**Background**

Operators of farms, yards and industrial sites want a small radio-controlled carrier for cameras and scanners, for places where wheels sink or slip. They run the machines and repair them themselves. The product is a rubber-tracked robot chassis: a driven base with a deck, ready for the operator's own equipment. We expect to build 100 a year.

**Goals**

- Carry 20 kg on the deck.
- Reach 1 m/s on level ground with 500 W of drive power at 24 V.
- Climb a 25 degree slope fully laden, hold there, and turn on the spot on dry concrete.
- Run for two hours of mixed driving, and charge without being opened.
- Stop by one blow of a hand (250 N), without relying on software.
- Let the operator tension and replace tracks, wheels and wheel bearings with hand tools, with the payload still on.

**Constraints**

- At most 850 mm long and 450 mm wide, with the deck no higher than 250 mm. Ground clearance at least 40 mm.
- At most 40 kg without payload, for a two-person lift.
- A scanner fixes through three 3 mm holes on a 76 mm circle, with its base at least 40 mm above the deck.
- A pan-tilt head fixes through four 3 mm holes on a 60 mm square, at one end, where it can look down past the body.
- The payload's plugs and cable loops need a drained recess of at least 180 x 50 x 30 mm in the deck.
- Outdoor use at 0 to 40 °C in mud, grit and light rain. No wading or jet washing.
- A stuck machine is dragged out by one towing point with its brakes set.

The maker is a small builder of mobile machines with its own fabrication, machining, electrical and assembly shops. Outside firms supply castings, mouldings, printed parts, gears, coatings and circuit boards.

**Design reasoning**

**What the ground asks of each track**

I budget 30 kg for the chassis, but the parts add up to nearer 34 kg, so I size for 54 kg laden. On 25 degrees the weight pulls back with 54 x 9.81 x sin 25° = 224 N. Rolling drag at 5% adds 24 N. A 16-tooth sprocket on a 36 mm pitch has a working radius of 16 x 36 / 2π = 92 mm, so each side needs 124 N x 0.092 m = 11.4 N m.

Turning on the spot is at least as hard. The belt lies flat for 392 mm and the tracks stand 335 mm apart. At a friction of 0.8 and with even pressure, 530 x 0.8 x 0.392 / 4 = 42 N m of scrub takes 124 N a track, again 11.4 N m before rolling drag.

For bumps and towing I take 1,500 N on a sprocket or idler, 1,000 N on one road wheel and 400 N on a towing eye.

**Fitting hull and tracks into 450 mm**

A stock 65 mm belt on each side, 5 mm off a 260 mm hull, gives 400 mm. Laden, the belts press on soft ground with 530 / (2 x 0.065 x 0.392) = 10,400 Pa, far less than a boot, so a wider and heavier belt, which the limit allows, is not needed. The deck lies at 225 mm, 11 mm over the tracks, so wide payloads clear them.

Each track runs round a sprocket, three road wheels and an idler, all on rigid axles. Sprung arms would ride better, but they add pivots that wear in grit. At about 1 m/s I accept the harder ride. The sprocket also stands on the ground run, which lengthens the footprint but sends ground shocks into the drive bearing.

**Turning the motors lengthwise**

A motor, brake and encoder in line are 149 mm long before any gearbox. Half the hull's inside is 128 mm, so inline units across the hull lose. I lay each 250 W motor along the hull on a 25:1 worm reducer. At 70% efficiency, 0.8 N m x 25 x 0.7 = 14 N m at 120 rpm. The worm wastes 30% of the power; that is the price of the right angle.

A worm of this ratio may run back, so a 1 N m spring-applied brake sits on each motor's tail. It holds at least 25 N m at the sprocket, against 10.3 N m on the slope.

**Keeping belt pull off the reducer**

With the sprocket hung on the reducer alone, the belt would pull 44 mm beyond the hollow shaft's end. That puts 1,500 x 44 / 269 = 245 MPa into a 14 mm shaft. So a turned aluminium housing carries a 6004 bearing outside the side plate, only 24.5 mm from the belt's middle. The reducer then sees 1,500 x 24.5 / 51 = 720 N, and the C45 shaft about 86 MPa. A bent bracket ties the reducer's inner face to the end plate.

The sprocket is milled from cast nylon, which is kind to rubber lugs. Steel bushes round its four M8 screws take the torque from the nylon to the hub and keep the screws' preload off it. Two aluminium rings guide the lugs.

**Wheels that wear and get replaced**

Wheels are turned from acetal rod. Eight hundred a year in two sizes do not justify moulds, and a solid 50 mm section moulds badly. Nylon would swell in the wet and loosen its bearings. In acetal, the 0.2 mm press fit loses 0.07 mm to damp and about 0.07 mm to 20 K of warmth, so 0.06 mm is left at 40 °C, before any creep. All wheels use two 6202 bearings, a spacer and one M8 bolt.

Each road axle screws into a socket welded to the side plate and to a cross tube. A bare 2 mm plate would have to take 1,000 N x 37.5 mm = 37.5 N m in bending.

**Tensioning from outside**

The idler axle slides in a slot, 15 mm back and 10 mm forward. A plain clamp nut inside would mean lifting the deck for each adjustment. Instead, four disc springs hold the axle's collar on the hull with 2.93 kN, and an M5 screw outside moves it. The collar alone would leave up to 12 mm of the 43 mm slot open to rain, so a 1 mm steel cover, 76 mm long, is clamped under it and slides with the axle. Over the 25 mm of travel it laps the slot's ends by at least (76 - 43 - 25) / 2 = 4 mm. The springs resist 2,930 x 22 mm = 64 N m; the idler's worst load gives 1,500 x 37.5 mm = 56 N m. That margin is thin, so the collar is to be tested for rocking under a hard bump.

**Hull and deck from flat sheet**

At 100 a year, laser-cut and bent 2 mm mild steel needs no tooling, and lugs, sockets and 6 mm doublers weld straight to it. A bolted aluminium frame would be lighter, but would put joints where the axles load it. Floor and both ends are one blank. Holes for end bolts and deck screws are wide, since welding moves the hull. Sheet on bare sheet would let rain in, so a 2 mm foam strip under the deck's edge is squeezed to 1 mm; a washer round each deck screw takes the preload instead of the foam.

A channel lifts the scanner 48 mm. A round tongue under the pan-tilt head reaches 36 mm past the hull, still inside the tracks' length. The recess is a 212 x 58 mm slot over a welded pan with a drain pipe through the floor. A rib beside it stiffens the deck: alone across the 226 mm between the deck's screws, it would carry 200 N at 70 MPa.

**Power, stopping and cables**

A 25.9 V, 16 Ah pack holds 414 Wh. It sits in foam on a tray above the floor, under a strap. A 50 A fuse and a contactor feed a two-channel driver with 25 A peak a channel, bolted to the floor as its heat sink.

The stop button's first contact drops the contactor and sets both brakes; its second opens the driver's enable line. A shelf behind the end plate stiffens it below the button and carries the radio receiver. The driver's supply follows the left wall and five of the control board's leads the right; the motors' cables arch straight over. The eight kinds of plug differ in section, though Hall and receiver leads share one kind, brakes and contactor another, and battery and driver a third. Leads with the same plug, left and right ones too, still have to be marked. No cable crosses a moving joint.

**Building and repairing it**

The hull is welded and coated first. Drive units are built on the bench, lowered in, slid out through the side plates and bolted. Axles follow. A jig holds sprocket, idler and road wheels inside the track, and all five slide on together. Most electrics go in from above and the deck closes with six screws.

Changing a track means propping up the hull, slackening the track, undoing four hub screws and four axle bolts, all from outside, and using the same jig.

**Check against the brief**

- Payload 20 kg: shown only for a load over the rib, with 70 MPa against the 235 MPa at which the steel yields; other places on the deck, above all the slot's edges, and landing loads have to be worked out and are to be tested.
- Speed: met, 16 x 36 mm x 2 turns a second = 1.15 m/s against 1 m/s, with 2 x 250 W at 24 V.
- Slope: met by the motors, 11.4 N m against 14 N m rated, as long as the reducers reach 11.4 / (0.8 x 25) = 57% efficiency; the reducers' own torque rating is still to be confirmed. Holding is met, with 25 N m from each brake against 10.3 N m. Grip on wet ground is to be tested.
- Turning on the spot: to be tested. With drag it takes about 12.5 N m if the belt presses evenly, but about 16 N m if the load stands under the sprocket and road wheels. That is above the 14 N m rating and within the 25 N m peak, so long turns may overheat the motors. How long they bear it has to be worked out before release; then the driver must limit such turns, or larger motors go in.
- Two hours: to be tested; the average draw must stay below 207 W, less the share of charge left when the controller parks at 22.4 V. Charging is through a capped socket outside: met.
- Stop: the circuit needs no software: met. The 250 N blow is to be tested.
- Repairs: missed until the operator has a jig. All else is done from outside with the payload on, but all five wheels come off together. The jig has to hold them at their places in the slack track and leave their bores free for hub and axles; how it does so has to be worked out. One has to be delivered with each machine, at some extra cost.
- Size: met, 763 mm of 850 mm with the idler fully forward, 404 mm of 450 mm over the axle bolts, deck at 225 mm of 250 mm.
- Clearance: met, 48 mm against 40 mm.
- Mass 40 kg: about 34 kg estimated, to be weighed.
- Scanner and recess: met; the scanner's three 3 mm holes lie on a 76 mm circle, 48 mm above the deck where 40 mm is asked, and the drained recess is 212 x 58 x 36 mm against 180 x 50 x 30 mm.
- Pan-tilt head: its holes are met, but their centre lies 13 mm inside the hull's end, so the view down is to be tested. If the tongue hides the ground, it must be trimmed closer to the holes or the head set higher.
- Temperature: not shown. The wheel seats have 0.06 mm of grip at 40 °C before creep, but black wheels get hotter in the sun, and another 20 K takes about 0.07 mm. The seats need a tighter fit or another hold on the bearings, worked out with creep; they and the electrics are to be tested.
- Mud and grit: the sliding tensioner and the wheel bearings, which are shielded but not sealed, are to be tested. If grit gets into the bearings, sealed 6202-2RS of the same size must replace them.
- Light rain: to be tested. The 19 mm deck hole, the 23 mm end port and two of the pan-tilt head's holes would let it in, so each has a rubber plug. For the operator's cables, a Pg 11 gland for the deck and a Pg 16 gland for the end port are to come with the machine; they aren't in the model yet. The deck hole's centre lies 18 mm from the side ledge, as a gland's nut needs 14 mm. The drive end has no spare fixing holes for the payload: they would leak, and the brackets behind would block them. Foam seals the deck's edge, the covers lap the tensioner slots by 4 mm or more, and sealant fills the hull's seams between the welds. The floor drains and the control board is to be varnished.
- Towing: missed as it stands. The two 6 mm eyes are each for 400 N, while dry concrete at a friction of 0.8 takes 530 x 0.8 = 424 N on the level and 530 x (0.8 cos 25° + sin 25°) = 608 N up a 25 degree slope; the pull is to be tested. One eye alone must bear that, so eye, weld and end plate first have to be worked out again for at least 608 N; the plate may need a stiffener, which adds weight.

**Not yet in the model below**

- Towing strength: holds up the release.
- The wheels' bearing seats: a hold that bears heat and creep must be settled before the release.
- Long turns on the spot: the driver's limit, or larger motors, must be settled before the release.
- The two cable glands: can follow the release, but must be ready for the first delivery.
- The operator's jig: how it holds the wheels must be settled before the release, and the jig must be ready for the first delivery.

design.py (build123d, millimetres) builds the pieces and their assembly, and ends with product, the parts list, where each made piece names the folder of its shop programs. Its other words: bodies: what moves as one, the first standing still; joins: how the copies of a body hold; joints: a tree, each at 0 in the pose drawn; flexible: thin and springy; stops: copies that meet at the end of a range; couples: gears, screws, belts and cables; rolls: how it runs on the floor; cables: drawn only; order: each copy with the way it comes from, and how far; show: about six seconds of the product at work; set: formed after fitting; along: threaded on before the wire is fixed; carries: the load of its use; yearly: how many are made in a year; spec: the ratings, loads, sizes and flows of such a product; drives: what moves each axis; tools: tool points with their payload. Part 1 of 3:

FILE: design.py
"""Skid-steer robot chassis on two rubber tracks.

X runs from the drive axis to the idlers, +Y is the left side, Z rises from the floor.
"""
import math

from build123d import *


SIDES = (-1, 1)  # right, left
ON_BASE = (Align.CENTER, Align.CENTER, Align.MIN)
HANGING = (Align.CENTER, Align.CENTER, Align.MAX)
PITCH = {3: 0.5, 4: 0.7, 5: 0.8, 6: 1, 8: 1.25, 12: 1.75}  # ISO metric coarse
CLEAR = {3: 3.4, 4: 4.5, 5: 5.5, 6: 6.6, 8: 9}  # ISO 273 medium
CLINCH_HOLE = {3: 4.2, 5: 6.4, 6: 8.7}
LEAD_IN, EDGE_BREAK, RIM_BREAK = 0.5, 0.3, 1  # chamfers
RACE_CORNER = 0.6  # of the ball bearings

# Stock
THIN = 1
SHEET = 2
PLATE = 3
LUG_T = 6
LIGHT_BEND_R = 4  # 3 mm aluminium

# Track
TRACK_W = 65
TRACK_LINKS = 45  # of 36 pitch
TRACK_GAP = 5  # to the hull
BELT_T = 6
CORD_DEPTH = 1.6  # under the inner face
TREAD_H = 11
BAR_FOOT, BAR_TOP = 21, 10
KNOBS, NOTCH_W, NOTCH_DEPTH = 4, 8, 4.5
RIB_W, RIB_H, RIB_GAP = 1.6, 0.7, 5
WHISKER_D, WHISKER_L = 1.6, 7  # left by the mould's vents
COG_FOOT, COG_TOP, COG_H, COG_W = 18, 4, 17, 20  # drive lugs inside the belt; they reach 7 between the guide rings
COG_LEAD, COG_TAPER = 2.5, 5  # each side of a lug's tip slopes in by so much over this height
TRACK_T = BELT_T + TREAD_H
RUN_ON = {-1: 0, 1: 0.5}

# Running gear
SPROCKET_D = 180
ROAD_D = 86
IDLER_D = 170
AXIS_Z = TRACK_T + SPROCKET_D / 2  # sprockets and idlers
ROAD_Z = TRACK_T + ROAD_D / 2
ROAD_X = [132 + 130 * k for k in range(3)]
IDLER_X = 530

# Hull
HULL_L, HULL_W = 640, 260
HULL_X0 = -64
HULL_X1 = HULL_X0 + HULL_L
HULL_Z = 48  # ground clearance
DECK_Z = 225
FLOOR_Z = HULL_Z + SHEET
DECK_SPACER = (10, 5.3, 1)  # ISO 7089 M5, round each deck screw
DECK_SEAL_W, DECK_SEAL_T = 25, DECK_SPACER[2]  # foam, squeezed from 2 to the spacers' height
DECK_BASE = DECK_Z - SHEET
RIM_Z = DECK_BASE - DECK_SEAL_T
SIDE_Y = HULL_W / 2
WALL_Y = SIDE_Y - SHEET
TRACK_Y = SIDE_Y + TRACK_GAP + TRACK_W / 2
LEDGE_W = 26
TUBE, TUBE_WALL, TUBE_R = 20, 1.5, 3
PORT_D, PORT_Z = 23, 181  # in the drive end; takes a Pg 16 gland
STOP_Z, STOP_HOLE, STOP_STROKE = 187, 22.3, 5  # the idler end's port takes a 22 mm stop button
END_BOLT_Y, END_BOLT_Z = 38, (77, 167)
END_BOLT_HOLE = 7.6  # M6, wide for the welded hull; under the washers
PIN_HOLE = 3
EYE_Y, EYE_Z, EYE_R, EYE_HOLE = 78, 139, 21, 21
PAD_Y, PAD_Z, PAD_W, PAD_H = 79, 67, 52, 28
SHELF_SCREW_Y, SHELF_SCREW_Z = 92, (120, 148)
BUTTON_Y, BUTTON_Z, BUTTON_HOLE = 70, 104, 19.2  # 19 mm panel button
CHARGE_Y, CHARGE_Z, CHARGE_HOLE = -BUTTON_Y, BUTTON_Z, 16.2  # GX16, under the right towing eye
DRIVE_AERIAL, IDLER_AERIAL, AERIAL_HOLE = (30, 208), (-110, 190), 10.2  # y and z on the end plates, where no payload shades them
DRAIN_X, DRAIN_Y, DRAIN_D = (-45, 197, 290, 475), 112, 8  # a pair in the floor of each bay

# Deck
DECK_SCREW_X, DECK_SCREW_Y = (HULL_X0 + 16, 263, HULL_X1 - 16), SIDE_Y - 17
SLOT_X, SLOT_L, SLOT_W = 416, 212, 58
DECK_HOLE_AT, DECK_HOLE_D = (475, -86), 19  # takes a Pg 11 gland, whose nut clears the ledge
TONGUE_X, TONGUE_R, TONGUE_BLEND, TONGUE_PINS = -51, 49, 6, 60
CHANNEL_X, CHANNEL_L, CHANNEL_W, CHANNEL_H, CHANNEL_R = 67, 118, 118, 48, 3
STITCHES, STITCH_L, STITCH_LEG = 3, 24, 2.5  # welds along each foot of the channel
DECK_RIB_X, DECK_RIB_L, DECK_RIB_H, DECK_RIB_END = 285, HULL_W - 2 * LEDGE_W - 4, 18, 8
SCANNER_X, SCANNER_PCD = -4, 76  # from the channel's middle
WELL_L, WELL_W, WELL_H, WELL_GAP = SLOT_L + 8, SLOT_W + 12, 35, 0.2  # the pan under the slot, and the gap at its corners
WELL_Z = DECK_BASE - WELL_H
PIPE_X, PIPE_D, PIPE_WALL, PIPE_HOLE = SLOT_X + 92, 14, 1, 18  # the pan's drain, and its hole in the floor
PIPE_L = WELL_Z + THIN - HULL_Z

# Road wheels and idlers, on 6202 bearings
WHEEL_W = 50
GROOVE_W, GROOVE_DEPTH, GROOVE_LEAD = COG_W + 4, COG_H + 2, 2
WHEEL_BORE = 30
WHEEL_BEARING = (15, 35, 11)  # shielded, C3
WHEEL_SEAT = WHEEL_BEARING[1] - 0.2  # in black, UV-stabilised acetal: damp opens the seat by 0.07, and 30 K of warmth by 0.1
WHEEL_SEAT_DEPTH = WHEEL_BEARING[2] + 0.15  # the end bolt clamps the spacer, not the balls
AXLE_SEAT = WHEEL_BEARING[0] - 0.02  # the inner rings stand still: sliding fit
WHEEL_IN, WHEEL_OUT = TRACK_Y - WHEEL_W / 2, TRACK_Y + WHEEL_W / 2
WEB_OUTER, WEB_INNER, WEB_DEPTH, WEB_R = 116, 59, 13, 2
SPACER_D, SPACER_BORE, SPACER_L = 20, 15.2, WHEEL_W - 2 * WHEEL_BEARING[2]
SHOULDER_D, WHEEL_GAP = 21, WHEEL_IN - SIDE_Y  # every axle's shoulder for the inner ring, and how far it stands off the hull
SLEEVE_HEAD, SLEEVE_D, SLEEVE_L, AXLE_HOLE = 5, 16.8, 20, 17  # a road axle's socket in the hull
PLUG_WELD_D, PLUG_WELD_Y = 8, SIDE_Y - SLEEVE_L + 7  # through the cross tube's top onto the socket
AXLE_FLATS, AXLE_COLLAR, AXLE_STUB = 19, WHEEL_GAP - SLEEVE_HEAD, 20  # a road axle's hexagon and M12 end
AXLE_SEAT_L = WHEEL_W - 1  # ends short of the outer bearing's face, so that the end bolt always clamps
AXLE_TAP, AXLE_WASHER_T = 16, 2
STUB_LEAD, RELIEF_D, RELIEF_L = 1.2, 9.3, 3  # of the axles' M12 ends

# Tensioner. Disc springs keep the idler axle's collar flat on the hull with 2.9 kN, which bears 64 N m against 56 N m at the track's
# peak pull. Their nut is set once; the track is tensioned from outside by the screw alone, with a ball-ended key.
SLACK, TIGHT = 15, 10  # the idler's travel each way
COLLAR_D, COLLAR_FLAT, COLLAR_T = 48, 22, WHEEL_GAP - 1.5
NECK_D, NECK_FLATS, NECK_L, STUB_L = 18, 14, 4.5, 38
DISCS, DISC_D, DISC_BORE, DISC_T, DISC_H = 4, 25, 12.2, 1.5, 1.64  # DIN 2093 A 25, in series, each pressed from 2.05 high
CLAMP_WASHER = (37, 13, 3)  # ISO 7093
GUIDE_L, GUIDE_W = SLACK + TIGHT + NECK_D, NECK_FLATS + 0.6
GUIDE_X = IDLER_X + (TIGHT - SLACK) / 2
GUIDE_COVER = (2 * (SLACK + TIGHT + 4) + NECK_D, COLLAR_D)  # laps the slot's ends by 4 at either end of the travel
DOUBLER_BACK, DOUBLER_TOP, DOUBLER_PLAY = 40, 28, 0.5  # from the slot's middle; its own slot is wider all round
TENSION_X, TENSION_OFF, TENSION_SCREW_L, TENSION_THREAD = 438, COLLAR_T / 2, 100, 12  # M5, threaded to the head; behind the idler
TENSION_LUG_W, TENSION_LUG_H, TENSION_FORK = 26, 10.5, 5.8
THRUST_PLAY, TENSION_NUT_H = 0.5, 4.7

# Sprocket
TEETH = 16
CORE_W, RING_T = GROOVE_W, 6  # the rings guide the lugs as closely as the wheels' grooves do
GAP_R, GAP_AT, GAP_FLANK = 7, 79, 14  # a tooth gap: root radius, its centre, flank angle
RING_FACE = CORE_W / 2 + RING_T
BOSS_D, BOSS_OUT, BOSS_IN = 106, RING_FACE + 3, RING_FACE
RECESS_D, WEB_OUT, WEB_T = 82, BOSS_OUT - 4.5, 11  # the web's outer face, from the middle plane
WEB_IN = WEB_OUT - WEB_T
NEST_D, NEST_DEPTH = 30, 8  # room for the shaft's end screw
BUSH_D, BUSH_BORE, BUSH_SEAT, BUSH_PILOT = 12, 8.4, 11.9, 2  # steel bushes round the hub screws, pressed through the web into the hub
BUSH_L, BUSH_POCKET = WEB_T + BUSH_PILOT, BUSH_D + 0.1
RING_D, RING_BORE, RIM_PCD = 160, BOSS_D + 0.8, 134
HUB_PCD, HUB_ANGLE = 64, 1.5 * 360 / TEETH

# Drive shaft, with its 6004-2RS bearing outside the side plate, just inboard of the sprocket
MAIN_BEARING = (20, 42, 12)
SEAL = (30, 47, 7)  # DIN 3760 AS
HOUSING_D, HOUSING_FLANGE, NOSE_D, NOSE_L = 80, 8, 52, 32
HOUSING_BORE, SEAT_START, SEAL_DEPTH, SPIGOT_RECESS = 36, 9, SEAL[2] + 0.5, 3
CLIP_T, CLIP_GROOVE_D, CLIP_GROOVE_W = 1.75, 44.5, 1.85  # DIN 472
BEARING_Y = WALL_Y + SEAT_START
SEAL_Y = WALL_Y + NOSE_L - SEAL_DEPTH
HUB_Y = BEARING_Y + MAIN_BEARING[2]
HUB_BORE, HUB_D, HUB_FLANGE = 17, RECESS_D - 0.2, 12
HUB_NECK, HUB_TIP, HUB_LEAD = SEAL[0], 26, 3.5  # the seal runs on the neck, and slips over the cone at its end
HUB_L = TRACK_Y + WEB_IN - HUB_Y
KEY_W, KEY_SHAFT, KEY_HUB = 5, 3, 2.3  # DIN 6885 A 5 x 5
KEY_L, REDUCER_KEY_L = 20, 50
KEYWAY_W, KEYWAY_PLAY = KEY_W - 0.02, 0.2  # P9 in the shaft; the play is along it
SHAFT_COLLAR, SHAFT_FILLET, SHAFT_TAP, SHAFT_WASHER_D, SHAFT_WASHER_T = 25, 2, 16, 26, 4

# Size 30 worm reducer
RATIO = 25
WORM_OFF = 30
CASE_L, CASE_W, CASE_BELOW, CASE_ABOVE = 80, 56, 40, 57
SPIGOT_D, SPIGOT_H, CASE_PCD, CASE_TAP = 55, 2.5, 65, 12
QUILL_D, QUILL_L, QUILL_BORE = 25, 63, 14
MOTOR_X, INPUT_FLANGE = 55, 7
REDUCER_Y = WALL_Y - HOUSING_FLANGE - CASE_W / 2
SHAFT_Y0, SHAFT_Y1 = REDUCER_Y - QUILL_L / 2 + 0.5, HUB_Y + HUB_L - 0.5
SHAFT_COLLAR_Y = REDUCER_Y + QUILL_L / 2 + SHAFT_FILLET + 0.5  # the shaft floats in the worm wheel; the 6004 alone locates it
KEY_Y = (REDUCER_Y - 1, HUB_Y + HUB_L / 2 - 0.5)
BRACKET_Y = REDUCER_Y - CASE_W / 2
BRACKET_FOOT, BRACKET_NOSE, BRACKET_MARGIN = 38, 41, 12

# Motor, brake and encoder
MOTOR_Z = AXIS_Z + WORM_OFF
FRAME, MOTOR_L, MOTOR_FLANGE, MOTOR_PCD, PILOT_D, PILOT_H = 60, 100, 8, 70, 50, 3
SHAFT_IN, SHAFT_IN_L, TAIL_D, TAIL_L = 11, 23, 8, 46
BRAKE_D, BRAKE_L, BRAKE_PCD, BRAKE_DISC, BRAKE_FLANGE = 56, 29, 48, 5, 3
ENCODER_D, ENCODER_L, ENCODER_FLANGE, ENCODER_PCD, ENCODER_TAP = 34, 17, 2, 46, 8
BRAKE_X = MOTOR_X + MOTOR_L + BRAKE_FLANGE
ENCODER_X = BRAKE_X + BRAKE_L
PHASE_AT, HALL_AT, BRAKE_LEAD_AT, ENCODER_LEAD_AT = 55, 85, 19, 9.5  # sockets, from each unit's front face

# Electrics
# Plugs: width, thickness, socket's height, grip above it. No two have the same section, so none is a fit in another's socket.
POWER, PHASE, CHARGE = (16, 8, 8, 9), (13, 12, 8, 9), (10, 5.4, 6, 6)  # XT60, MT60, XT30
COIL, SUPPLY, LINK, SIGNAL, ENCODE = (6.5, 7, 5, 5), (9, 6, 5, 5), (11.5, 5, 5, 5), (13.5, 4.5, 5, 5), (16, 4, 5, 5)  # 2 to 6 ways
BATTERY_X, BATTERY = (ROAD_X[1] + ROAD_X[2]) / 2, (108, 140, 85)
BATTERY_OUT, BATTERY_IN = (38, -52), (38, 52)
LINER_T, LINER_H, SIDE_PAD_H = 4.5, 16, 50  # foam as squeezed from 6; it takes up a pack that is 2 mm off its size
TRAY_Z = ROAD_Z + TUBE / 2  # it bridges two cross tubes, clear of the belly and of their welds
TRAY_SPAN, TRAY_LIP_W, TRAY_LIP_H, TRAY_RELIEF = BATTERY[0] + 2 * LINER_T, 90, 20, 3
RIVET_X, RIVET_Y, RIVET_D, RIVET_HOLE = ROAD_X[2] - BATTERY_X, 59, 4, 4.1
TRAY_L, TRAY_W = 2 * (RIVET_X + 2 * RIVET_D), BATTERY[1]
BATTERY_Z = TRAY_Z + SHEET + LINER_T
FOAM = (40, 130, 8)  # as squeezed from 12
STRAP_W, STRAP_SPAN, STRAP_FOOT, STRAP_STUD_Y = 40, BATTERY[1] + 2 * LINER_T, 26, 90
STRAP_H = BATTERY_Z + BATTERY[2] + FOAM[2] - FLOOR_Z
DRIVER_X, DRIVER, DRIVER_STUDS = 45, (116, 90, 42), (132, 30)
DRIVER_PHASE, DRIVER_HALL, DRIVER_ENCODER, DRIVER_LINK = (-25, 28), (15, 28), (43, 22), (43, 0)
DRIVER_SUPPLY = (34, 34)  # y and height on its end
SWITCHGEAR_X = 425
FUSE_Y, FUSE, FUSE_STUDS = -32, (36, 76, 34), 90
FUSE_ENTRIES = [(0, -30), (0, -16), (0, 16), (0, 30), (12, 23)]  # pack's plus and minus, fused plus, minus, precharge lead
CONTACTOR_Y, CONTACTOR, CONTACTOR_STUDS, COIL_AT = 58, (40, 36, 58), 52, 13
CONTACTOR_ENTRIES = [(0, -10), (0, 10), (-12, 10)]  # in, out, and the precharge lead on the same terminal
FOOT_T, COVER_H, ENTRY_D = 3, 14, 5.5
BOARD_X, BOARD, BOARD_R, BOARD_HOLES, STANDOFF_L = 197, (96, 76, 1.6), 3, (86, 66), 25
BOARD_Z = HULL_Z + STANDOFF_L
HEADER_ROW, HEADER_H = 31, 7
HEADERS = {"receiver": (-29, -1), "stop": (-13, -1), "contactor": (0, -1), "power": (12, -1), "supply": (26, -1),
           "driver": (-27, 1), "left brake": (-11, 1), "right brake": (0, 1)}
SHELF_X, SHELF_Z, SHELF_W, SHELF_EAR_W, SHELF_EAR_Z, SHELF_ARCH_Z = 528, 160, 202, 19, 111, 119
RECEIVER_AT, RECEIVER, RECEIVER_HOLES, RECEIVER_SOCKET = (548, -62), (26, 44, 14), 54, (3, 8)
AERIAL_D, AERIAL_H, AERIAL_STUD = 20, 10, 10
POWER_LANE, SIGNAL_LANE, AERIAL_LANE, LANE_Y = FLOOR_Z + DRIVER_SUPPLY[1], 100, 205, WALL_Y - 11  # the cables' heights on the walls
MOUNT_X, AERIAL_MOUNT_X = (285, 370), (100, 400)


def polar(r, angle):
    return r * math.cos(math.radians(angle)), r * math.sin(math.radians(angle))


def circle_of(pcd, count, start=0):
    return [polar(pcd / 2, start + 360 * k / count) for k in range(count)]


def corners(dx, dy, x=0, y=0):
    return [(x + i * dx / 2, y + j * dy / 2) for i in SIDES for j in SIDES]


RIM_HOLES = circle_of(RIM_PCD, TEETH)
HUB_HOLES = circle_of(HUB_PCD, 4, HUB_ANGLE)
CASE_HOLES = circle_of(CASE_PCD, 4, 45)
MOTOR_HOLES = circle_of(MOTOR_PCD, 4, 45)
BRAKE_HOLES = circle_of(BRAKE_PCD, 3, 30)
ENCODER_HOLES = circle_of(ENCODER_PCD, 2)
DECK_SCREWS = [(x, side * DECK_SCREW_Y) for side in SIDES for x in DECK_SCREW_X]
END_BOLTS = [(side * END_BOLT_Y, z) for side in SIDES for z in END_BOLT_Z]
SHELF_SCREWS = [(side * SHELF_SCREW_Y, z) for side in SIDES for z in SHELF_SCREW_Z]
STANDOFFS = corners(*BOARD_HOLES, BOARD_X)
RECEIVER_SCREWS = [(RECEIVER_AT[0], RECEIVER_AT[1] + k * RECEIVER_HOLES / 2) for k in SIDES]
TRAY_RIVETS = corners(2 * RIVET_X, 2 * RIVET_Y)
FLOOR_STUDS = [  # x, y, thickness of the foot on it
    *[(x, y, FOOT_T) for x, y in corners(*DRIVER_STUDS, DRIVER_X)],
    *[(SWITCHGEAR_X, FUSE_Y + k * FUSE_STUDS / 2, FOOT_T) for k in SIDES],
    *[(SWITCHGEAR_X, CONTACTOR_Y + k * CONTACTOR_STUDS / 2, FOOT_T) for k in SIDES],
    *[(BATTERY_X, side * STRAP_STUD_Y, SHEET) for side in SIDES]]


# ---------------------------------------------------------------- hull

def folded(points, thickness, radius):
    """Section of a bent sheet, from the corners of its middle line and the inside radius."""
    with BuildSketch() as section:
        with BuildLine():
            FilletPolyline(*points, radius=radius + thickness / 2)
        trace(line_width=thickness)
    return section.sketch


def make_hull_tub():
    """Floor and both end plates in one bent blank. Origin: underside, below the drive axis."""
    x0, x1, top = HULL_X0 + SHEET / 2, HULL_X1 - SHEET / 2, RIM_Z - HULL_Z
    with BuildPart() as tub:
        with BuildSketch(Plane.XZ):
            add(folded([(x0, top), (x0, SHEET / 2), (x1, SHEET / 2), (x1, top)], SHEET, SHEET))
        extrude(amount=SIDE_Y, both=True)
        with BuildSketch(Plane.YZ.shift_origin((0, 0, -HULL_Z)).offset(HULL_X0)):  # drive end
            with Locations((0, PORT_Z)):
                Circle(PORT_D / 2)
            with Locations(DRIVE_AERIAL):
                Circle(AERIAL_HOLE / 2)
            with Locations(*END_BOLTS):
                Circle(END_BOLT_HOLE / 2)
        extrude(amount=SHEET, mode=Mode.SUBTRACT)
        with BuildSketch(Plane.YZ.shift_origin((0, 0, -HULL_Z)).offset(HULL_X1)):  # idler end
            with Locations((0, STOP_Z)):
                Circle(STOP_HOLE / 2)
            with Locations(IDLER_AERIAL):
                Circle(AERIAL_HOLE / 2)
            with Locations((CHARGE_Y, CHARGE_Z)):
                Circle(CHARGE_HOLE / 2)
            with Locations(*SHELF_SCREWS):
                Circle(CLEAR[5] / 2)
            with Locations((BUTTON_Y, BUTTON_Z)):
                Circle(BUTTON_HOLE / 2)
        extrude(amount=-SHEET, mode=Mode.SUBTRACT)
        with BuildSketch():  # clinch studs, standoffs and drains
            with Locations(*[(x, y) for x, y, _ in FLOOR_STUDS]):
                Circle(5 / 2)
            with Locations(*STANDOFFS):
                Circle(CLINCH_HOLE[3] / 2)
            with Locations(*[(x, side * DRAIN_Y) for x in DRAIN_X for side in SIDES]):
                Circle(DRAIN_D / 2)
            with Locations((PIPE_X, 0)):
                Circle(PIPE_HOLE / 2)
        extrude(amount=SHEET, mode=Mode.SUBTRACT)
    return tub.part


def make_right_side():
    """Side plate with the deck's ledge. Origin: the drive axis on its outer face."""
    foot, top = FLOOR_Z - AXIS_Z, RIM_Z - AXIS_Z - SHEET / 2
    with BuildPart() as side:
        with BuildSketch(Plane.YZ.offset(HULL_X0 + SHEET)):
            add(folded([(SHEET / 2, foot), (SHEET / 2, top), (LEDGE_W, top)], SHEET, SHEET))
        extrude(amount=HULL_L - 2 * SHEET)
        fillet(side.edges().filter_by(Axis.Y).group_by(Axis.Z)[0], SHEET + 0.5)  # clears the tub's bends
        with BuildSketch(Plane.XZ):  # behind the wheels
            Circle(NOSE_D / 2 + 0.2)
            with Locations(*CASE_HOLES):
                Circle(CLEAR[6] / 2)
            with Locations(*[(x, ROAD_Z - AXIS_Z) for x in ROAD_X]):
                Circle(AXLE_HOLE / 2)
            with Locations((GUIDE_X, 0)):
                RectangleRounded(GUIDE_L, GUIDE_W, 1.5)
        extrude(amount=-SHEET, mode=Mode.SUBTRACT)
        with BuildSketch(Plane.XY.offset(top)):
            with Locations(*[(x, SIDE_Y - DECK_SCREW_Y) for x in DECK_SCREW_X]):
                Circle(CLINCH_HOLE[5] / 2)
        extrude(amount=SHEET, both=True, mode=Mode.SUBTRACT)
    return side.part


def make_left_side():
    with BuildPart() as side:
        add(make_right_side())
        mirror(about=Plane.XZ, mode=Mode.REPLACE)
    return side.part


def make_cross_tube():
    """Stiffens the floor, and takes the moment of two road axles. The small holes vent it, and take the battery tray's rivets."""
    with BuildPart() as tube:
        with BuildSketch(Plane.XZ):
            RectangleRounded(TUBE, TUBE, TUBE_R)
            offset(amount=-TUBE_WALL, mode=Mode.SUBTRACT)
        extrude(amount=WALL_Y, both=True)
        with Locations(*[(0, side * RIVET_Y, TUBE / 2) for side in SIDES]):
            Hole(RIVET_HOLE / 2, TUBE / 2)
        with Locations(*[(0, side * PLUG_WELD_Y, TUBE / 2) for side in SIDES]):
            Hole(PLUG_WELD_D / 2, TUBE / 2)
    return tube.part


def make_doubler():
    """Leads the idler's moment into floor and end plate, and is welded to both. Origin: the slot's middle."""
    front, bottom = HULL_X1 - SHEET - GUIDE_X, FLOOR_Z - AXIS_Z
    with BuildPart() as doubler:
        with BuildSketch() as outline:
            Polygon((-DOUBLER_BACK, bottom), (front, bottom), (front, DOUBLER_TOP), (-DOUBLER_BACK, DOUBLER_TOP), align=None)
            fillet(outline.vertices().group_by(Axis.Y)[-1].sort_by(Axis.X)[0], 20)
            chamfer(outline.vertices().group_by(Axis.Y)[0].sort_by(Axis.X)[-1], 2 * SHEET)  # clears the tub's bend
            RectangleRounded(GUIDE_L + 2 * DOUBLER_PLAY, GUIDE_W + 2 * DOUBLER_PLAY, 2, mode=Mode.SUBTRACT)
        extrude(amount=LUG_T / 2, both=True)
    return doubler.part


def make_tension_lug():
    """A fork for the tension screw. Origin: on the screw's axis; the edge at -y is welded to the side plate, clear of head and nuts."""
    with BuildPart() as lug:
        with BuildSketch() as outline:
            with Locations((0, TENSION_LUG_H / 2 - TENSION_OFF)):
                Rectangle(TENSION_LUG_W, TENSION_LUG_H)
            fillet(outline.vertices().group_by(Axis.Y)[-1], 5)
            Circle(TENSION_FORK / 2, mode=Mode.SUBTRACT)
            Rectangle(TENSION_FORK, TENSION_LUG_H, align=(Align.CENTER, Align.MIN), mode=Mode.SUBTRACT)
            chamfer(outline.vertices().group_by(Axis.Y)[-1].sort_by(Axis.X)[1:3], LEAD_IN)
        extrude(amount=LUG_T)
    return lug.part


def make_towing_eye():
    with BuildPart() as eye:
        with BuildSketch():
            Rectangle(EYE_R, 2 * EYE_R, align=(Align.MAX, Align.CENTER))
            Circle(EYE_R)
            Circle(EYE_HOLE / 2, mode=Mode.SUBTRACT)
        extrude(amount=LUG_T)
    return eye.part


def make_buffer_pad():
    with BuildPart() as pad:
        with BuildSketch():
            RectangleRounded(PAD_W, PAD_H, 4)
        extrude(amount=PLATE)
    return pad.part


def make_deck():
    """Origin: underside, above the drive axis."""
    with BuildPart() as deck:
        with BuildSketch() as outline:
            with Locations((HULL_X0 + HULL_L / 2, 0)):
                RectangleRounded(HULL_L, HULL_W, 1)
            with Locations((TONGUE_X, 0)):
                Circle(TONGUE_R)
            fillet([v for v in outline.vertices() if abs(v.X - HULL_X0) < 0.01 and abs(v.Y) < TONGUE_R], TONGUE_BLEND)
            with Locations((SLOT_X, 0)):
                RectangleRounded(SLOT_L, SLOT_W, 1, mode=Mode.SUBTRACT)
            with Locations(DECK_HOLE_AT):
                Circle(DECK_HOLE_D / 2, mode=Mode.SUBTRACT)
            with Locations(*DECK_SCREWS):
                Circle(CLEAR[6] / 2, mode=Mode.SUBTRACT)  # M5, wide for the welded hull
            with Locations(*corners(TONGUE_PINS, TONGUE_PINS, TONGUE_X)):
                Circle(PIN_HOLE / 2, mode=Mode.SUBTRACT)
        extrude(amount=SHEET)
    return deck.part


def make_deck_seal():
    """Foam between the deck's edge and the hull, as squeezed. Origin: underside, above the drive axis."""
    with BuildPart() as seal:
        with BuildSketch():
            with Locations((HULL_X0 + HULL_L / 2, 0)):
                RectangleRounded(HULL_L, HULL_W, 1)
                Rectangle(HULL_L - 2 * DECK_SEAL_W, HULL_W - 2 * DECK_SEAL_W, mode=Mode.SUBTRACT)
            with Locations(*DECK_SCREWS):
                Circle(DECK_SPACER[0] / 2 + 0.5, mode=Mode.SUBTRACT)
        extrude(amount=DECK_SEAL_T)
    return seal.part


def make_deck_rib():
    """Stands on edge under the deck, between the ledges, and takes the payload off the slot's corners."""
    with BuildPart() as rib:
        with BuildSketch() as outline:
            Rectangle(DECK_RIB_L, DECK_RIB_H, align=(Align.CENTER, Align.MAX))
            chamfer(outline.vertices().group_by(Axis.Y)[0], DECK_RIB_H - DECK_RIB_END)
        extrude(amount=PLATE)
    return rib.part


def make_channel():
    y, top = (CHANNEL_W - SHEET) / 2, CHANNEL_H - SHEET / 2
    with BuildPart() as channel:
        with BuildSketch(Plane.YZ):
            add(folded([(-y, 0), (-y, top), (y, top), (y, 0)], SHEET, CHANNEL_R))
        extrude(amount=CHANNEL_L / 2, both=True)
        with Locations((SCANNER_X, 0, CHANNEL_H)):
            with Locations(*circle_of(SCANNER_PCD, 3, 180)):
                Hole(PIN_HOLE / 2)
    return channel.part


def make_stitch_weld():
    """The bead of a fillet weld. Origin: in the corner; it lies along x, on the +y side."""
    with BuildPart() as bead:
        Cylinder(STITCH_LEG, STITCH_L, rotation=(0, 90, 0))
        fillet(bead.edges().filter_by(GeomType.CIRCLE), 0.8 * STITCH_LEG)
        Box(STITCH_L, STITCH_LEG, STITCH_LEG, align=(Align.CENTER, Align.MIN, Align.MIN), mode=Mode.INTERSECT)
    return bead.part


def make_slot_well():
    """Catches what falls through the deck's slot. Its corners are welded shut and its rim is sealed to the deck. Origin: its underside."""
    def trough(span):
        return folded([(-span / 2, WELL_H), (-span / 2, THIN / 2), (span / 2, THIN / 2), (span / 2, WELL_H)], THIN, THIN)

    bend = 2 * THIN
    with BuildPart() as well:
        with BuildSketch(Plane.YZ):
            add(trough(WELL_W - THIN))
        extrude(amount=WELL_L / 2 - bend - THIN / 2, both=True)
        with BuildSketch(Plane.XZ):
            add(trough(WELL_L - THIN))
        extrude(amount=WELL_W / 2 - bend - THIN / 2, both=True)
        with Locations(*[(0, side * (WELL_W - THIN) / 2, WELL_H) for side in SIDES]):  # above the bends the walls meet
            Box(WELL_L, THIN, WELL_H - bend - THIN, align=HANGING)
        with Locations(*[(side * (WELL_L - THIN) / 2, 0, WELL_H) for side in SIDES]):
            Box(THIN, WELL_W - 2 * (THIN + WELL_GAP), WELL_H - bend - THIN, align=HANGING)
        with Locations((PIPE_X - SLOT_X, 0)):
            Hole(PIPE_D / 2 + 0.1)
    return well.part


def make_drain_pipe():
    """Leads the well's water out through the floor."""
    return ring(PIPE_D, PIPE_D - 2 * PIPE_WALL, PIPE_L)


# ---------------------------------------------------------------- track

WHEELS = [((0, AXIS_Z), SPROCKET_D / 2), ((ROAD_X[-1], ROAD_Z), ROAD_D / 2), ((IDLER_X, AXIS_Z), IDLER_D / 2)]


def leaving_angle(first, second):
    """Where the belt leaves one wheel for the next, anticlockwise from +x."""
    run = Vector(second[0]) - Vector(first[0])
    return math.degrees(math.atan2(run.Y, run.X) - math.acos((first[1] - second[1]) / run.length))


def track_line(depth):
    """The belt's loop, so far outside its inner face, starting under the sprocket."""
    edges = []
    for k in range(len(WHEELS)):
        last, wheel, following = WHEELS[k], WHEELS[(k + 1) % 3], WHEELS[(k + 2) % 3]
        on, off = leaving_angle(last, wheel), leaving_angle(wheel, following)
        spot = lambda w, angle: Vector(w[0]) + Vector(polar(w[1] + depth, angle))
        edges.append(Edge.make_line(spot(last, on), spot(wheel, on)))
        edges.append(Edge.make_three_point_arc(spot(wheel, on), spot(wheel, on + (off - on) % 360 / 2), spot(wheel, off)))
    return edges


def track_stations(phase):
    """A frame on the inner face at each link: x along the belt, y outward."""
    cord = track_line(CORD_DEPTH)
    pitch, frames = sum(edge.length for edge in cord) / TRACK_LINKS, []
    for link in range(TRACK_LINKS):
        run = (link + phase) % TRACK_LINKS * pitch
        for edge in cord:
            if run <= edge.length:
                break
            run -= edge.length
        way = edge.tangent_at(run / edge.length)
        frames.append(Pos(edge.position_at(run / edge.length)) * Rot(0, 0, math.degrees(math.atan2(way.Y, way.X)) + 180) * Pos(0, -CORD_DEPTH))
    return frames


def rubber_track(run_on):
    """Endless rubber belt. Origin: on the floor below the drive axis, in its middle plane; y is up."""
    knob_pitch = (TRACK_W + NOTCH_W - 2) / KNOBS
    with BuildPart() as bar:
        with BuildSketch() as profile:
            Polygon((BAR_FOOT / 2, BELT_T - 1), (BAR_TOP / 2, TRACK_T), (-BAR_TOP / 2, TRACK_T), (-BAR_FOOT / 2, BELT_T - 1), align=None)
            fillet(profile.vertices().group_by(Axis.Y)[-1], 2)
        extrude(amount=TRACK_W / 2, both=True)
        with BuildSketch(Plane.ZY):
            with Locations((0, TRACK_T - NOTCH_DEPTH / 2)):
                with GridLocations(knob_pitch, 0, KNOBS - 1, 1):
                    Trapezoid(NOTCH_W, NOTCH_DEPTH, 70, rotation=180)
        extrude(amount=BAR_FOOT, both=True, mode=Mode.SUBTRACT)
    with BuildPart() as cog:
        with BuildSketch():
            Polygon((-COG_FOOT / 2, 1), (-COG_TOP / 2, -COG_H), (COG_TOP / 2, -COG_H), (COG_FOOT / 2, 1), align=None)
        extrude(amount=COG_W / 2, both=True)
        with BuildSketch(Plane.ZY):
            flank = [(COG_W / 2, -COG_H), (COG_W / 2, COG_TAPER - COG_H), (COG_W / 2 - COG_LEAD, -COG_H)]
            Polygon(*flank, align=None)
            mirror(about=Plane.YZ)
        extrude(amount=COG_FOOT, both=True, mode=Mode.SUBTRACT)
    with BuildPart() as whiskers:
        with BuildSketch(Plane.ZX.offset(TRACK_T - 1)):
            with GridLocations(knob_pitch, 0, KNOBS, 1):
                Circle(WHISKER_D / 2)
        extrude(amount=WHISKER_L + 1)
    links = track_stations(run_on + 0.5)
    unworn = [frame for frame in links if not 0 < frame.position.X < IDLER_X - 20 and frame.position.Y > 2 * TRACK_T]
    with BuildPart() as track:
        with BuildSketch():
            add(Face(Wire(track_line(BELT_T)), [Wire(track_line(0))]))
            with Locations(*[frame * Pos(k * RIB_GAP / 2, BELT_T) for frame in track_stations(run_on) for k in SIDES]):
                Rectangle(RIB_W, 2 * RIB_H)
        extrude(amount=TRACK_W / 2, both=True)
        add([frame * solid for frame in links for solid in (bar.part, cog.part)])
        add([frame * whiskers.part for frame in unworn])
    return track.part


def make_right_track():
    return rubber_track(RUN_ON[-1])


def make_left_track():
    return rubber_track(RUN_ON[1])


# ---------------------------------------------------------------- wheels and axles

def twin_wheel(diameter):
    """Two treads with a groove for the track's lugs, and a 6202 seat in each face."""
    with BuildPart() as wheel:
        Cylinder(diameter / 2, WHEEL_W)
        chamfer(wheel.edges().filter_by(GeomType.CIRCLE), RIM_BREAK)
        with BuildSketch(Plane.XZ):
            with Locations((diameter / 2, 0)):
                Rectangle(2 * GROOVE_DEPTH, GROOVE_W)
        revolve(axis=Axis.Z, mode=Mode.SUBTRACT)
        rims = wheel.edges().filter_by(GeomType.CIRCLE).group_by(SortBy.RADIUS)[-1].sort_by(Axis.Z)
        chamfer(rims[1:3], GROOVE_LEAD)  # steers the lugs in
        Hole(WHEEL_BORE / 2)
        with Locations(Plane.XY.offset(WHEEL_W / 2), Plane.YX.offset(WHEEL_W / 2)):
            CounterSinkHole(WHEEL_SEAT / 2, WHEEL_SEAT / 2 + LEAD_IN, WHEEL_SEAT_DEPTH, 90)
    return wheel.part


def make_road_wheel():
    return twin_wheel(ROAD_D)


def make_idler():
    with BuildPart() as idler:
        add(twin_wheel(IDLER_D))
        with BuildSketch(Plane.XZ):
            with Locations(*[((WEB_OUTER + WEB_INNER) / 4, side * WHEEL_W / 2) for side in SIDES]):
                RectangleRounded((WEB_OUTER - WEB_INNER) / 2, 2 * WEB_DEPTH, WEB_R)
        revolve(axis=Axis.Z, mode=Mode.SUBTRACT)
    return idler.part


def ring(outside, bore, length, lead_in=0):
    with BuildPart() as tube:
        Cylinder(outside / 2, length, align=ON_BASE)
        Hole(bore / 2)
        if lead_in:
            chamfer(tube.edges().filter_by(GeomType.CIRCLE).group_by(SortBy.RADIUS)[0], lead_in)
    return tube.part


def make_bearing_spacer():
    return ring(SPACER_D, SPACER_BORE, SPACER_L, LEAD_IN)


def make_axle_sleeve():
    """A road axle's tapped socket; its shank is plug welded in the end of a cross tube, and its head to the side plate. Origin: under the head."""
    with BuildPart() as sleeve:
        Cylinder(SHOULDER_D / 2, SLEEVE_HEAD, align=ON_BASE)
        Cylinder(SLEEVE_D / 2, SLEEVE_L, align=HANGING)
        chamfer(sleeve.edges().sort_by(Axis.Z)[0], LEAD_IN)
        Hole(12 / 2)
    return sleeve.part


def axle_ends(shoulder, neck, stub):
    """What all axles share: a seat for two 6202 beyond the shoulder, tapped M8, and an M12 end below z = 0."""
    with BuildPart() as ends:
        Cylinder(AXLE_SEAT / 2, shoulder + AXLE_SEAT_L, align=ON_BASE)
        chamfer(ends.edges().sort_by(Axis.Z)[-1], LEAD_IN)
        Cylinder(RELIEF_D / 2, neck + RELIEF_L, align=HANGING)
        with Locations((0, 0, -stub)):
            Cylinder(12 / 2, stub - neck - RELIEF_L, align=ON_BASE)
        chamfer(ends.edges().sort_by(Axis.Z)[0], STUB_LEAD)
        with Locations((0, 0, shoulder + AXLE_SEAT_L)):
            Hole(8 / 2, AXLE_TAP)
    return ends.part


def make_road_axle():
    """A stub from hexagon bar, screwed tight into its sleeve. Origin: the face that seats there."""
    with BuildPart() as axle:
        with BuildSketch():
            RegularPolygon(AXLE_FLATS / 2, 6, major_radius=False)
            Circle(SHOULDER_D / 2, mode=Mode.INTERSECT)
        extrude(amount=AXLE_COLLAR)
        add(axle_ends(AXLE_COLLAR, 0, AXLE_STUB))
    return axle.part


def make_tensioner_cover():
    """Keeps rain out of the tensioner's slot; clamped under the axle's collar, it slides along. Origin: on the side plate's outer face."""
    with BuildPart() as cover:
        with BuildSketch():
            RectangleRounded(*GUIDE_COVER, 6)
            Circle(NECK_D / 2 + 0.2, mode=Mode.SUBTRACT)
        extrude(amount=THIN)
    return cover.part


def make_idler_axle():
    """Origin: on the side plate's outer face; the slot's cover lies between it and the collar. The neck's flats run in the slot; the tension
    screw is threaded through the collar."""
    with BuildPart() as axle:
        with Locations((0, 0, THIN)):
            Cylinder(COLLAR_D / 2, COLLAR_T - THIN, align=ON_BASE)
            Cylinder(SHOULDER_D / 2, WHEEL_GAP - THIN, align=ON_BASE)
        with BuildSketch(Plane.XY.offset(THIN)):
            Circle(NECK_D / 2)
            Rectangle(NECK_D + 2, NECK_FLATS, mode=Mode.INTERSECT)
        extrude(amount=-NECK_L - THIN)
        add(axle_ends(WHEEL_GAP, NECK_L, STUB_L))
        with Locations(*[(side * (COLLAR_FLAT + 5), 0) for side in SIDES]):
            Box(10, COLLAR_D, COLLAR_T, align=ON_BASE, mode=Mode.SUBTRACT)
        with Locations(Plane.YZ.shift_origin((0, 0, TENSION_OFF))):
            Hole(5 / 2)
        with Locations(Plane.YZ.shift_origin((0, 0, TENSION_OFF)).offset(COLLAR_FLAT)):
            Hole(CLEAR[5] / 2, 2 * COLLAR_FLAT - TENSION_THREAD)
    return axle.part


# ---------------------------------------------------------------- drive

def make_sprocket():
    """Its tips carry the belt and its gaps take the lugs. The hub lies on the -z side."""
    root = Vector(GAP_AT, 0) + Vector(polar(GAP_R, 90 + GAP_FLANK))
    mouth = root + Vector(polar(SPROCKET_D / 2 - GAP_AT + GAP_R, GAP_FLANK))
    with BuildSketch() as gap:
        with BuildLine():
            Polyline(root, mouth, (mouth.X, -mouth.Y), (root.X, -root.Y))
            ThreePointArc((root.X, -root.Y), (GAP_AT - GAP_R, 0), root)
        make_face()
    with BuildPart() as sprocket:
        with BuildSketch():
            Circle(SPROCKET_D / 2)
            with PolarLocations(0, TEETH, 180 / TEETH):
                add(gap.sketch, mode=Mode.SUBTRACT)
        extrude(amount=CORE_W / 2, both=True)
        with Locations((0, 0, -BOSS_IN)):
            Cylinder(BOSS_D / 2, BOSS_IN + BOSS_OUT, align=ON_BASE)
        with Locations(Plane.XY.offset(WEB_OUT), Plane.YX.offset(-WEB_IN)):
            Cylinder(RECESS_D / 2, BOSS_IN + BOSS_OUT, align=ON_BASE, mode=Mode.SUBTRACT)
        levels = sprocket.edges().filter_by(GeomType.CIRCLE).group_by(Axis.Z)
        chamfer(levels[0] + levels[-1], LEAD_IN)
        with Locations((0, 0, WEB_IN)):
            Cylinder(NEST_D / 2, NEST_DEPTH, align=ON_BASE, mode=Mode.SUBTRACT)
        with Locations(*RIM_HOLES):
            Hole(CLEAR[5] / 2)
        with Locations(*HUB_HOLES):
            Hole(BUSH_SEAT / 2)
    return sprocket.part


def make_drive_bush():
    """A hollow dowel: it takes a hub screw's preload off the nylon, and keys the sprocket to the hub."""
    with BuildPart() as bush:
        add(ring(BUSH_D, BUSH_BORE, BUSH_L))
        chamfer(bush.edges().filter_by(GeomType.CIRCLE).group_by(SortBy.RADIUS)[-1], EDGE_BREAK)
    return bush.part


def make_guide_ring():
    with BuildPart() as guide:
        add(ring(RING_D, RING_BORE, RING_T))
        with Locations(*RIM_HOLES):
            Hole(CLEAR[5] / 2)
    return guide.part


def make_hub():
    """Origin: the face that bears on the 6004's inner ring. The flange centres the sprocket."""
    with BuildPart() as hub:
        with Locations((0, 0, HUB_L)):
            Cylinder(HUB_D / 2, HUB_FLANGE, align=HANGING)
            chamfer(hub.edges().filter_by(GeomType.CIRCLE), LEAD_IN)
            Cylinder(HUB_NECK / 2, HUB_L - HUB_LEAD, align=HANGING)
        Cone(HUB_TIP / 2, HUB_NECK / 2, HUB_LEAD, align=ON_BASE)
        with Locations(Plane.YX):
            CounterSinkHole(HUB_BORE / 2, HUB_BORE / 2 + LEAD_IN, counter_sink_angle=90)
        Box(HUB_BORE / 2 + KEY_HUB, KEY_W, HUB_L, align=(Align.MIN, Align.CENTER, Align.MIN), mode=Mode.SUBTRACT)
        with Locations(*[(x, y, HUB_L) for x, y in HUB_HOLES]):
            CounterBoreHole(8 / 2, BUSH_POCKET / 2, BUSH_PILOT)
    return hub.part


SHAFT_STEPS = [  # diameter, from, to: heights over the bearing's shoulder
    (QUILL_BORE - 0.02, SHAFT_Y0 - BEARING_Y, SHAFT_COLLAR_Y - BEARING_Y),
    (SHAFT_COLLAR, SHAFT_COLLAR_Y - BEARING_Y, 0),
    (MAIN_BEARING[0] + 0.01, 0, MAIN_BEARING[2] - 0.5),  # k5, ground
    (HUB_BORE - 0.02, MAIN_BEARING[2] - 0.5, SHAFT_Y1 - BEARING_Y)]
KEYWAYS = [  # floor, middle, length
    (QUILL_BORE / 2 - KEY_SHAFT, KEY_Y[0] - BEARING_Y, REDUCER_KEY_L + KEYWAY_PLAY),
    (HUB_BORE / 2 - KEY_SHAFT, KEY_Y[1] - BEARING_Y, KEY_L + KEYWAY_PLAY)]


def make_drive_shaft():
    with BuildPart() as shaft:
        for diameter, start, end in SHAFT_STEPS:
            with Locations((0, 0, start)):
                Cylinder(diameter / 2, end - start, align=ON_BASE)
        levels = shaft.edges().filter_by(GeomType.CIRCLE).group_by(Axis.Z)
        chamfer([levels[0][0], levels[-1][0], levels[-2].sort_by(SortBy.RADIUS)[-1]], LEAD_IN)
        fillet(shaft.edges().filter_by(GeomType.CIRCLE).group_by(Axis.Z)[2].sort_by(SortBy.RADIUS)[0], SHAFT_FILLET)
        for floor, middle, length in KEYWAYS:
            with BuildSketch(Plane.YZ.offset(floor)):
                with Locations((0, middle)):
                    SlotOverall(length, KEYWAY_W, rotation=90)
            extrude(amount=KEY_W, mode=Mode.SUBTRACT)
        with Locations((0, 0, SHAFT_STEPS[-1][2])):
            Hole(6 / 2, SHAFT_TAP)
    return shaft.part


def make_shaft_washer():
    """Clamps hub and bearing against the shaft's collar."""
    return ring(SHAFT_WASHER_D, CLEAR[6], SHAFT_WASHER_T)


def make_bearing_housing():
    """Origin: on the side plate's inner face. It takes the reducer's spigot behind, and the 6004 and its seal in its nose."""
    with BuildPart() as housing:
        Cylinder(HOUSING_D / 2, HOUSING_FLANGE, align=HANGING)
        Cylinder(NOSE_D / 2, NOSE_L, align=ON_BASE)
        chamfer(housing.edges().sort_by(Axis.Z)[-1], LEAD_IN)
        Hole(HOUSING_BORE / 2)
        with Locations((0, 0, NOSE_L)):
            CounterSinkHole(SEAL[1] / 2, SEAL[1] / 2 + LEAD_IN, SEAL_DEPTH, 90)
        with Locations((0, 0, NOSE_L - SEAL_DEPTH)):
            CounterSinkHole(MAIN_BEARING[1] / 2, MAIN_BEARING[1] / 2 + LEAD_IN, NOSE_L - SEAL_DEPTH - SEAT_START, 90)
        with Locations(Plane.YX.offset(HOUSING_FLANGE)):
            Hole(SPIGOT_D / 2, SPIGOT_RECESS)
        chamfer(housing.edges().group_by(Axis.Z)[0].sort_by(SortBy.RADIUS)[0], LEAD_IN)
        with Locations((0, 0, SEAT_START + MAIN_BEARING[2])):
            Cylinder(CLIP_GROOVE_D / 2, CLIP_GROOVE_W, align=ON_BASE, mode=Mode.SUBTRACT)
        with Locations(*CASE_HOLES):
            Hole(CLEAR[6] / 2)
    return housing.part


def make_right_bracket():
    """Ties the reducer to the end plate. Origin: the drive axis on the reducer's inner face."""
    back = HULL_X0 + SHEET
    low, high = END_BOLT_Z[0] - AXIS_Z - BRACKET_MARGIN, END_BOLT_Z[1] - AXIS_Z + BRACKET_MARGIN
    with BuildPart() as bracket:
        with BuildSketch(Plane.XY.offset(low)):
            add(folded([(back + PLATE / 2, BRACKET_FOOT), (back + PLATE / 2, PLATE / 2), (BRACKET_NOSE, PLATE / 2)], PLATE, LIGHT_BEND_R))
        extrude(amount=high - low)
        with BuildSketch(Plane.XZ):
            Polygon((-BRACKET_NOSE, high), (BRACKET_NOSE, -low), (BRACKET_NOSE, high), align=None)
            Circle(SPIGOT_D / 2 + 0.3)
            with Locations(*CASE_HOLES):  # the size 30 reducer's flange: spigot 55, M6 on a 65 circle
                Circle(CLEAR[6] / 2)
        extrude(amount=-PLATE, mode=Mode.SUBTRACT)
        with BuildSketch(Plane.YZ.offset(back)):
            with Locations(*[(BRACKET_Y - END_BOLT_Y, z - AXIS_Z) for z in END_BOLT_Z]):
                Circle(CLINCH_HOLE[6] / 2)
        extrude(amount=PLATE, mode=Mode.SUBTRACT)
        fillet(bracket.edges().filter_by(Axis.Y).group_by(Axis.X)[-1] + bracket.edges().filter_by(Axis.X).group_by(Axis.Y)[-1], 4)
    return bracket.part


def make_left_bracket():
    with BuildPart() as bracket:
        add(make_right_bracket())
        mirror(about=Plane.XZ, mode=Mode.REPLACE)
    return bracket.part


# ---------------------------------------------------------------- electrics made in the shop

def make_battery_tray():
    """Its corners rest on two cross tubes, and its lips keep the pack lengthwise. Origin: its underside."""
    x = (TRAY_SPAN + SHEET) / 2
    with BuildPart() as tray:
        with BuildSketch():
            RectangleRounded(TRAY_L, TRAY_W, 4)
            with GridLocations(TRAY_L, 0, 2, 1):  # reliefs beside the lips
                RectangleRounded(TRAY_L - BATTERY[0], TRAY_LIP_W + 2 * TRAY_RELIEF, 1, mode=Mode.SUBTRACT)
            with Locations(*TRAY_RIVETS):
                Circle(RIVET_HOLE / 2, mode=Mode.SUBTRACT)
        extrude(amount=SHEET)
        with BuildSketch(Plane.XZ):
            add(folded([(-x, TRAY_LIP_H), (-x, SHEET / 2), (x, SHEET / 2), (x, TRAY_LIP_H)], SHEET, SHEET))
        extrude(amount=TRAY_LIP_W / 2, both=True)
    return tray.part


def make_battery_strap():
    y, top = (STRAP_SPAN + SHEET) / 2, STRAP_H + SHEET / 2
    half = [(y, top), (y, SHEET / 2), (y + STRAP_FOOT, SHEET / 2)]
    with BuildPart() as strap:
        with BuildSketch(Plane.YZ):
            add(folded([(-u, v) for u, v in reversed(half)] + half, SHEET, SHEET))
        extrude(amount=STRAP_W / 2, both=True)
        ends = strap.edges().filter_by(Axis.Z).group_by(Axis.Y)
        fillet(ends[0] + ends[-1], 4)
        with Locations(*[(0, side * STRAP_STUD_Y) for side in SIDES]):
            Hole(CLEAR[6] / 2)  # M5, wide for the four bends
    return strap.part


def make_service_shelf():
    """Carries the receiver, and stiffens the end plate under the stop button. Origin: its top, at the end plate."""
    wall = HULL_X1 - SHEET
    with BuildPart() as shelf:
        with BuildSketch(Plane.XZ):
            add(folded([(SHELF_X - wall, -PLATE / 2), (-PLATE / 2, -PLATE / 2), (-PLATE / 2, SHELF_EAR_Z - SHELF_Z)], PLATE, LIGHT_BEND_R))
        extrude(amount=SHELF_W / 2, both=True)
        fillet(shelf.edges().filter_by(Axis.Z).group_by(Axis.X)[0], 4)
        with BuildSketch(Plane.YZ.shift_origin((0, 0, -SHELF_Z))):
            with Locations((0, SHELF_EAR_Z)):
                RectangleRounded(SHELF_W - 2 * SHELF_EAR_W, 2 * (SHELF_ARCH_Z - SHELF_EAR_Z), 6)
            with Locations(*SHELF_SCREWS):
                Circle(CLINCH_HOLE[5] / 2)
        extrude(amount=-PLATE, mode=Mode.SUBTRACT)
        with Locations(*[(x - wall, y) for x, y in RECEIVER_SCREWS]):
            Hole(CLINCH_HOLE[3] / 2)
    return shelf.part


def make_control_board():
    with BuildPart() as board:
        with BuildSketch():
            RectangleRounded(*BOARD[:2], BOARD_R)
            with Locations(*corners(*BOARD_HOLES)):
                Circle(3.2 / 2, mode=Mode.SUBTRACT)
        extrude(amount=BOARD[2])
    return board.part


# ---------------------------------------------------------------- bought units

def keyed(kind, tight=0):
    """A plug's section: two cut corners let it in one way round only."""
    with BuildSketch() as section:
        Rectangle(kind[1] + tight, kind[0] + tight)
        chamfer(section.vertices().group_by(Axis.Y)[-1], kind[1] / 4)
    return section.sketch


def socket(kind):
    with BuildPart() as shroud:
        with Locations((0, 0, -2)):
            Box(kind[1] + 3, kind[0] + 3, kind[2] + 2, align=ON_BASE)
        extrude(Pos(0, 0, 1) * keyed(kind), kind[2], mode=Mode.SUBTRACT)
    return shroud.part


def plug(kind):
    """Origin: the socket's mouth."""
    with BuildPart() as body:
        extrude(keyed(kind, tight=0.04), 1 - kind[2])
        chamfer(body.edges().group_by(Axis.Z)[0], LEAD_IN)
        Box(kind[1] + 2, kind[0] + 2, kind[3], align=ON_BASE)
    return body.part


def on_top(height, along):
    """A socket's place on top of a unit whose axis is z."""
    return Plane((0, height, along), (0, 0, 1), (0, 1, 0))

def make_reducer_case():
    """Origin: the middle of the output axis, z; the worm lies above it along x."""
    with BuildPart() as case:
        with BuildSketch():
            with Locations((0, (CASE_ABOVE - CASE_BELOW) / 2)):
                RectangleRounded(CASE_L, CASE_ABOVE + CASE_BELOW, 6)
        extrude(amount=CASE_W / 2, both=True)
        with Locations((0, CASE_ABOVE)):
            with Locations(*[(0, 0, 10 * k) for k in range(-2, 3)]):
                Box(CASE_L, 14, 5, mode=Mode.SUBTRACT)  # cooling ribs
        Cylinder(SPIGOT_D / 2 - 0.02, CASE_W + 2 * SPIGOT_H)
        input_face = Plane.YZ.shift_origin((0, WORM_OFF, 0)).offset(MOTOR_X)
        with BuildSketch(input_face):
            RectangleRounded(FRAME, FRAME, 5)
        extrude(amount=-INPUT_FLANGE)
        with Locations(input_face):
            Cylinder(20, MOTOR_X - CASE_L / 2, align=HANGING)
            Hole(PILOT_D / 2, PILOT_H + 0.5)
            Hole(7.6, 88)
            with Locations((0, 0, -4.9)):
                Cylinder(10.05, 27.1, align=HANGING, mode=Mode.SUBTRACT)
            with Locations(*MOTOR_HOLES):
                Hole(5 / 2, INPUT_FLANGE)
        Cylinder(23, 20.2, mode=Mode.SUBTRACT)
        Hole(QUILL_D / 2 + 0.05)
        with Locations(Plane.XY.offset(CASE_W / 2), Plane.YX.offset(CASE_W / 2)):
            with Locations(*CASE_HOLES):
                Hole(6 / 2, CASE_TAP)
    return case.part


def make_worm_wheel():
    with BuildPart() as wheel:
        Cylinder(22.5, 20)
        Cylinder(QUILL_D / 2, QUILL_L)
        Hole(QUILL_BORE / 2)
        chamfer(wheel.edges().filter_by(GeomType.CIRCLE).group_by(SortBy.RADIUS)[0], LEAD_IN)
        Box(QUILL_BORE / 2 + KEY_HUB, KEY_W, QUILL_L, align=(Align.MIN, Align.CENTER, Align.CENTER), mode=Mode.SUBTRACT)
    return wheel.part


def make_worm():
    """Origin: the motor's flange face; the motor's keyed shaft enters its hollow end."""
    with BuildPart() as worm:
        with Locations((0, 0, -5)):
            Cylinder(7, 82.9, align=HANGING)
            Cylinder(10, 26.9, align=HANGING)
            Hole(SHAFT_IN / 2, SHAFT_IN_L - 4)
            Box(4, SHAFT_IN / 2 + 1.8, SHAFT_IN_L - 4, align=(Align.CENTER, Align.MIN, Align.MAX), mode=Mode.SUBTRACT)
    return worm.part


def make_motor_stator():
    """Origin: the flange face; the body lies along +z."""
    with BuildPart() as motor:
        with BuildSketch():
            RectangleRounded(FRAME, FRAME, 5)
        extrude(amount=MOTOR_L)
        with BuildSketch(Plane.XY.offset(MOTOR_FLANGE)):
            with Locations(*corners(FRAME, FRAME)):
                RectangleRounded(23, 23, 5)
        extrude(amount=MOTOR_L, mode=Mode.SUBTRACT)
        Cylinder(PILOT_D / 2 - 0.02, PILOT_H, align=HANGING)
        with Locations(*MOTOR_HOLES):
            Hole(CLEAR[5] / 2)
        Hole(6.05)
        with Locations((0, 0, MOTOR_L / 2)):
            Cylinder(15.5, 70.2, mode=Mode.SUBTRACT)
        with Locations(*[(x, y, MOTOR_L) for x, y in BRAKE_HOLES]):
            Hole(3 / 2, 11)
        add(on_top(FRAME / 2, PHASE_AT) * socket(PHASE))
        add(on_top(FRAME / 2, HALL_AT) * socket(SIGNAL))
    return motor.part


def make_motor_rotor():
    with BuildPart() as rotor:
        with Locations((0, 0, MOTOR_L / 2)):
            Cylinder(15, 70)
            Cylinder(6, MOTOR_L - 1)
        Cylinder(TAIL_D / 2 - 0.01, MOTOR_L + TAIL_L, align=ON_BASE)
        with Locations((0, 0, 1)):
            Cylinder(SHAFT_IN / 2 - 0.01, SHAFT_IN_L + 1, align=HANGING)
        with Locations((0, 0, -SHAFT_IN_L + 9)):
            Box(4, SHAFT_IN / 2 + 1.5, 14, align=(Align.CENTER, Align.MIN, Align.CENTER))  # key for the worm
        with Locations((0, 0, MOTOR_L + BRAKE_FLANGE + 5.5)):
            Box(2, TAIL_D / 2 + 0.8, 8, align=(Align.CENTER, Align.MIN, Align.CENTER))  # key for the brake
    return rotor.part


def make_brake_flange():
    """The brake's steel friction face, between its disc and the motor's aluminium end shield."""
    with BuildPart() as flange:
        Cylinder(BRAKE_D / 2, BRAKE_FLANGE, align=ON_BASE)
        with Locations(*BRAKE_HOLES):
            Hole(3.2 / 2)
        Hole(7.5)
    return flange.part


def make_brake_body():
    """Coil and sprung armature on three sleeves; the disc is pressed against the flange."""
    with BuildPart() as brake:
        with Locations((0, 0, BRAKE_DISC)):
            Cylinder(BRAKE_D / 2, BRAKE_L - BRAKE_DISC, align=ON_BASE)
        with Locations(*BRAKE_HOLES):
            Cylinder(2.75, BRAKE_DISC, align=ON_BASE)
            Hole(3.2 / 2)
        Hole(7.5)
        with Locations(*[(x, y, BRAKE_L) for x, y in ENCODER_HOLES]):
            Hole(3 / 2, ENCODER_TAP)
        add(on_top(BRAKE_D / 2, BRAKE_LEAD_AT) * socket(COIL))
    return brake.part


def make_brake_disc():
    with BuildPart() as disc:
        Cylinder(20, BRAKE_DISC, align=ON_BASE)
        Cylinder(7, 10, align=ON_BASE)
        Hole(TAIL_D / 2)
        Box(2, TAIL_D / 2 + 1, 10, align=(Align.CENTER, Align.MIN, Align.MIN), mode=Mode.SUBTRACT)
    return disc.part


def make_encoder_body():
    """Its two ears lie between the heads of the brake's screws."""
    with BuildPart() as encoder:
        with BuildSketch():
            SlotCenterToCenter(ENCODER_PCD, 9)
        extrude(amount=ENCODER_FLANGE)
        Cylinder(ENCODER_D / 2, ENCODER_L, align=ON_BASE)
        Cylinder(6.5, ENCODER_L - 2, align=ON_BASE, mode=Mode.SUBTRACT)
        with Locations((0, 0, 8)):
            Cylinder(13.5, 3, mode=Mode.SUBTRACT)
        with Locations(*ENCODER_HOLES):
            Hole(CLEAR[3] / 2)
        add(on_top(ENCODER_D / 2, ENCODER_LEAD_AT) * socket(ENCODE))
    return encoder.part


def make_encoder_disc():
    with BuildPart() as disc:
        with Locations((0, 0, 8)):
            Cylinder(13, 1)
            Cylinder(6, 10)
        Hole(TAIL_D / 2 - 0.02)
    return disc.part


def make_battery():
    with BuildPart() as battery:
        Box(*BATTERY, align=ON_BASE)
        fillet(battery.edges(), 3)
        add(Pos(*BATTERY_OUT, BATTERY[2]) * socket(POWER))
        add(Pos(*BATTERY_IN, BATTERY[2]) * socket(CHARGE))
    return battery.part


def make_foam_pad():
    with BuildPart() as pad:
        Box(*FOAM, align=ON_BASE)
    return pad.part


def make_side_pad():
    with BuildPart() as pad:
        Box(STRAP_W, SIDE_PAD_H, LINER_T, align=ON_BASE)
    return pad.part
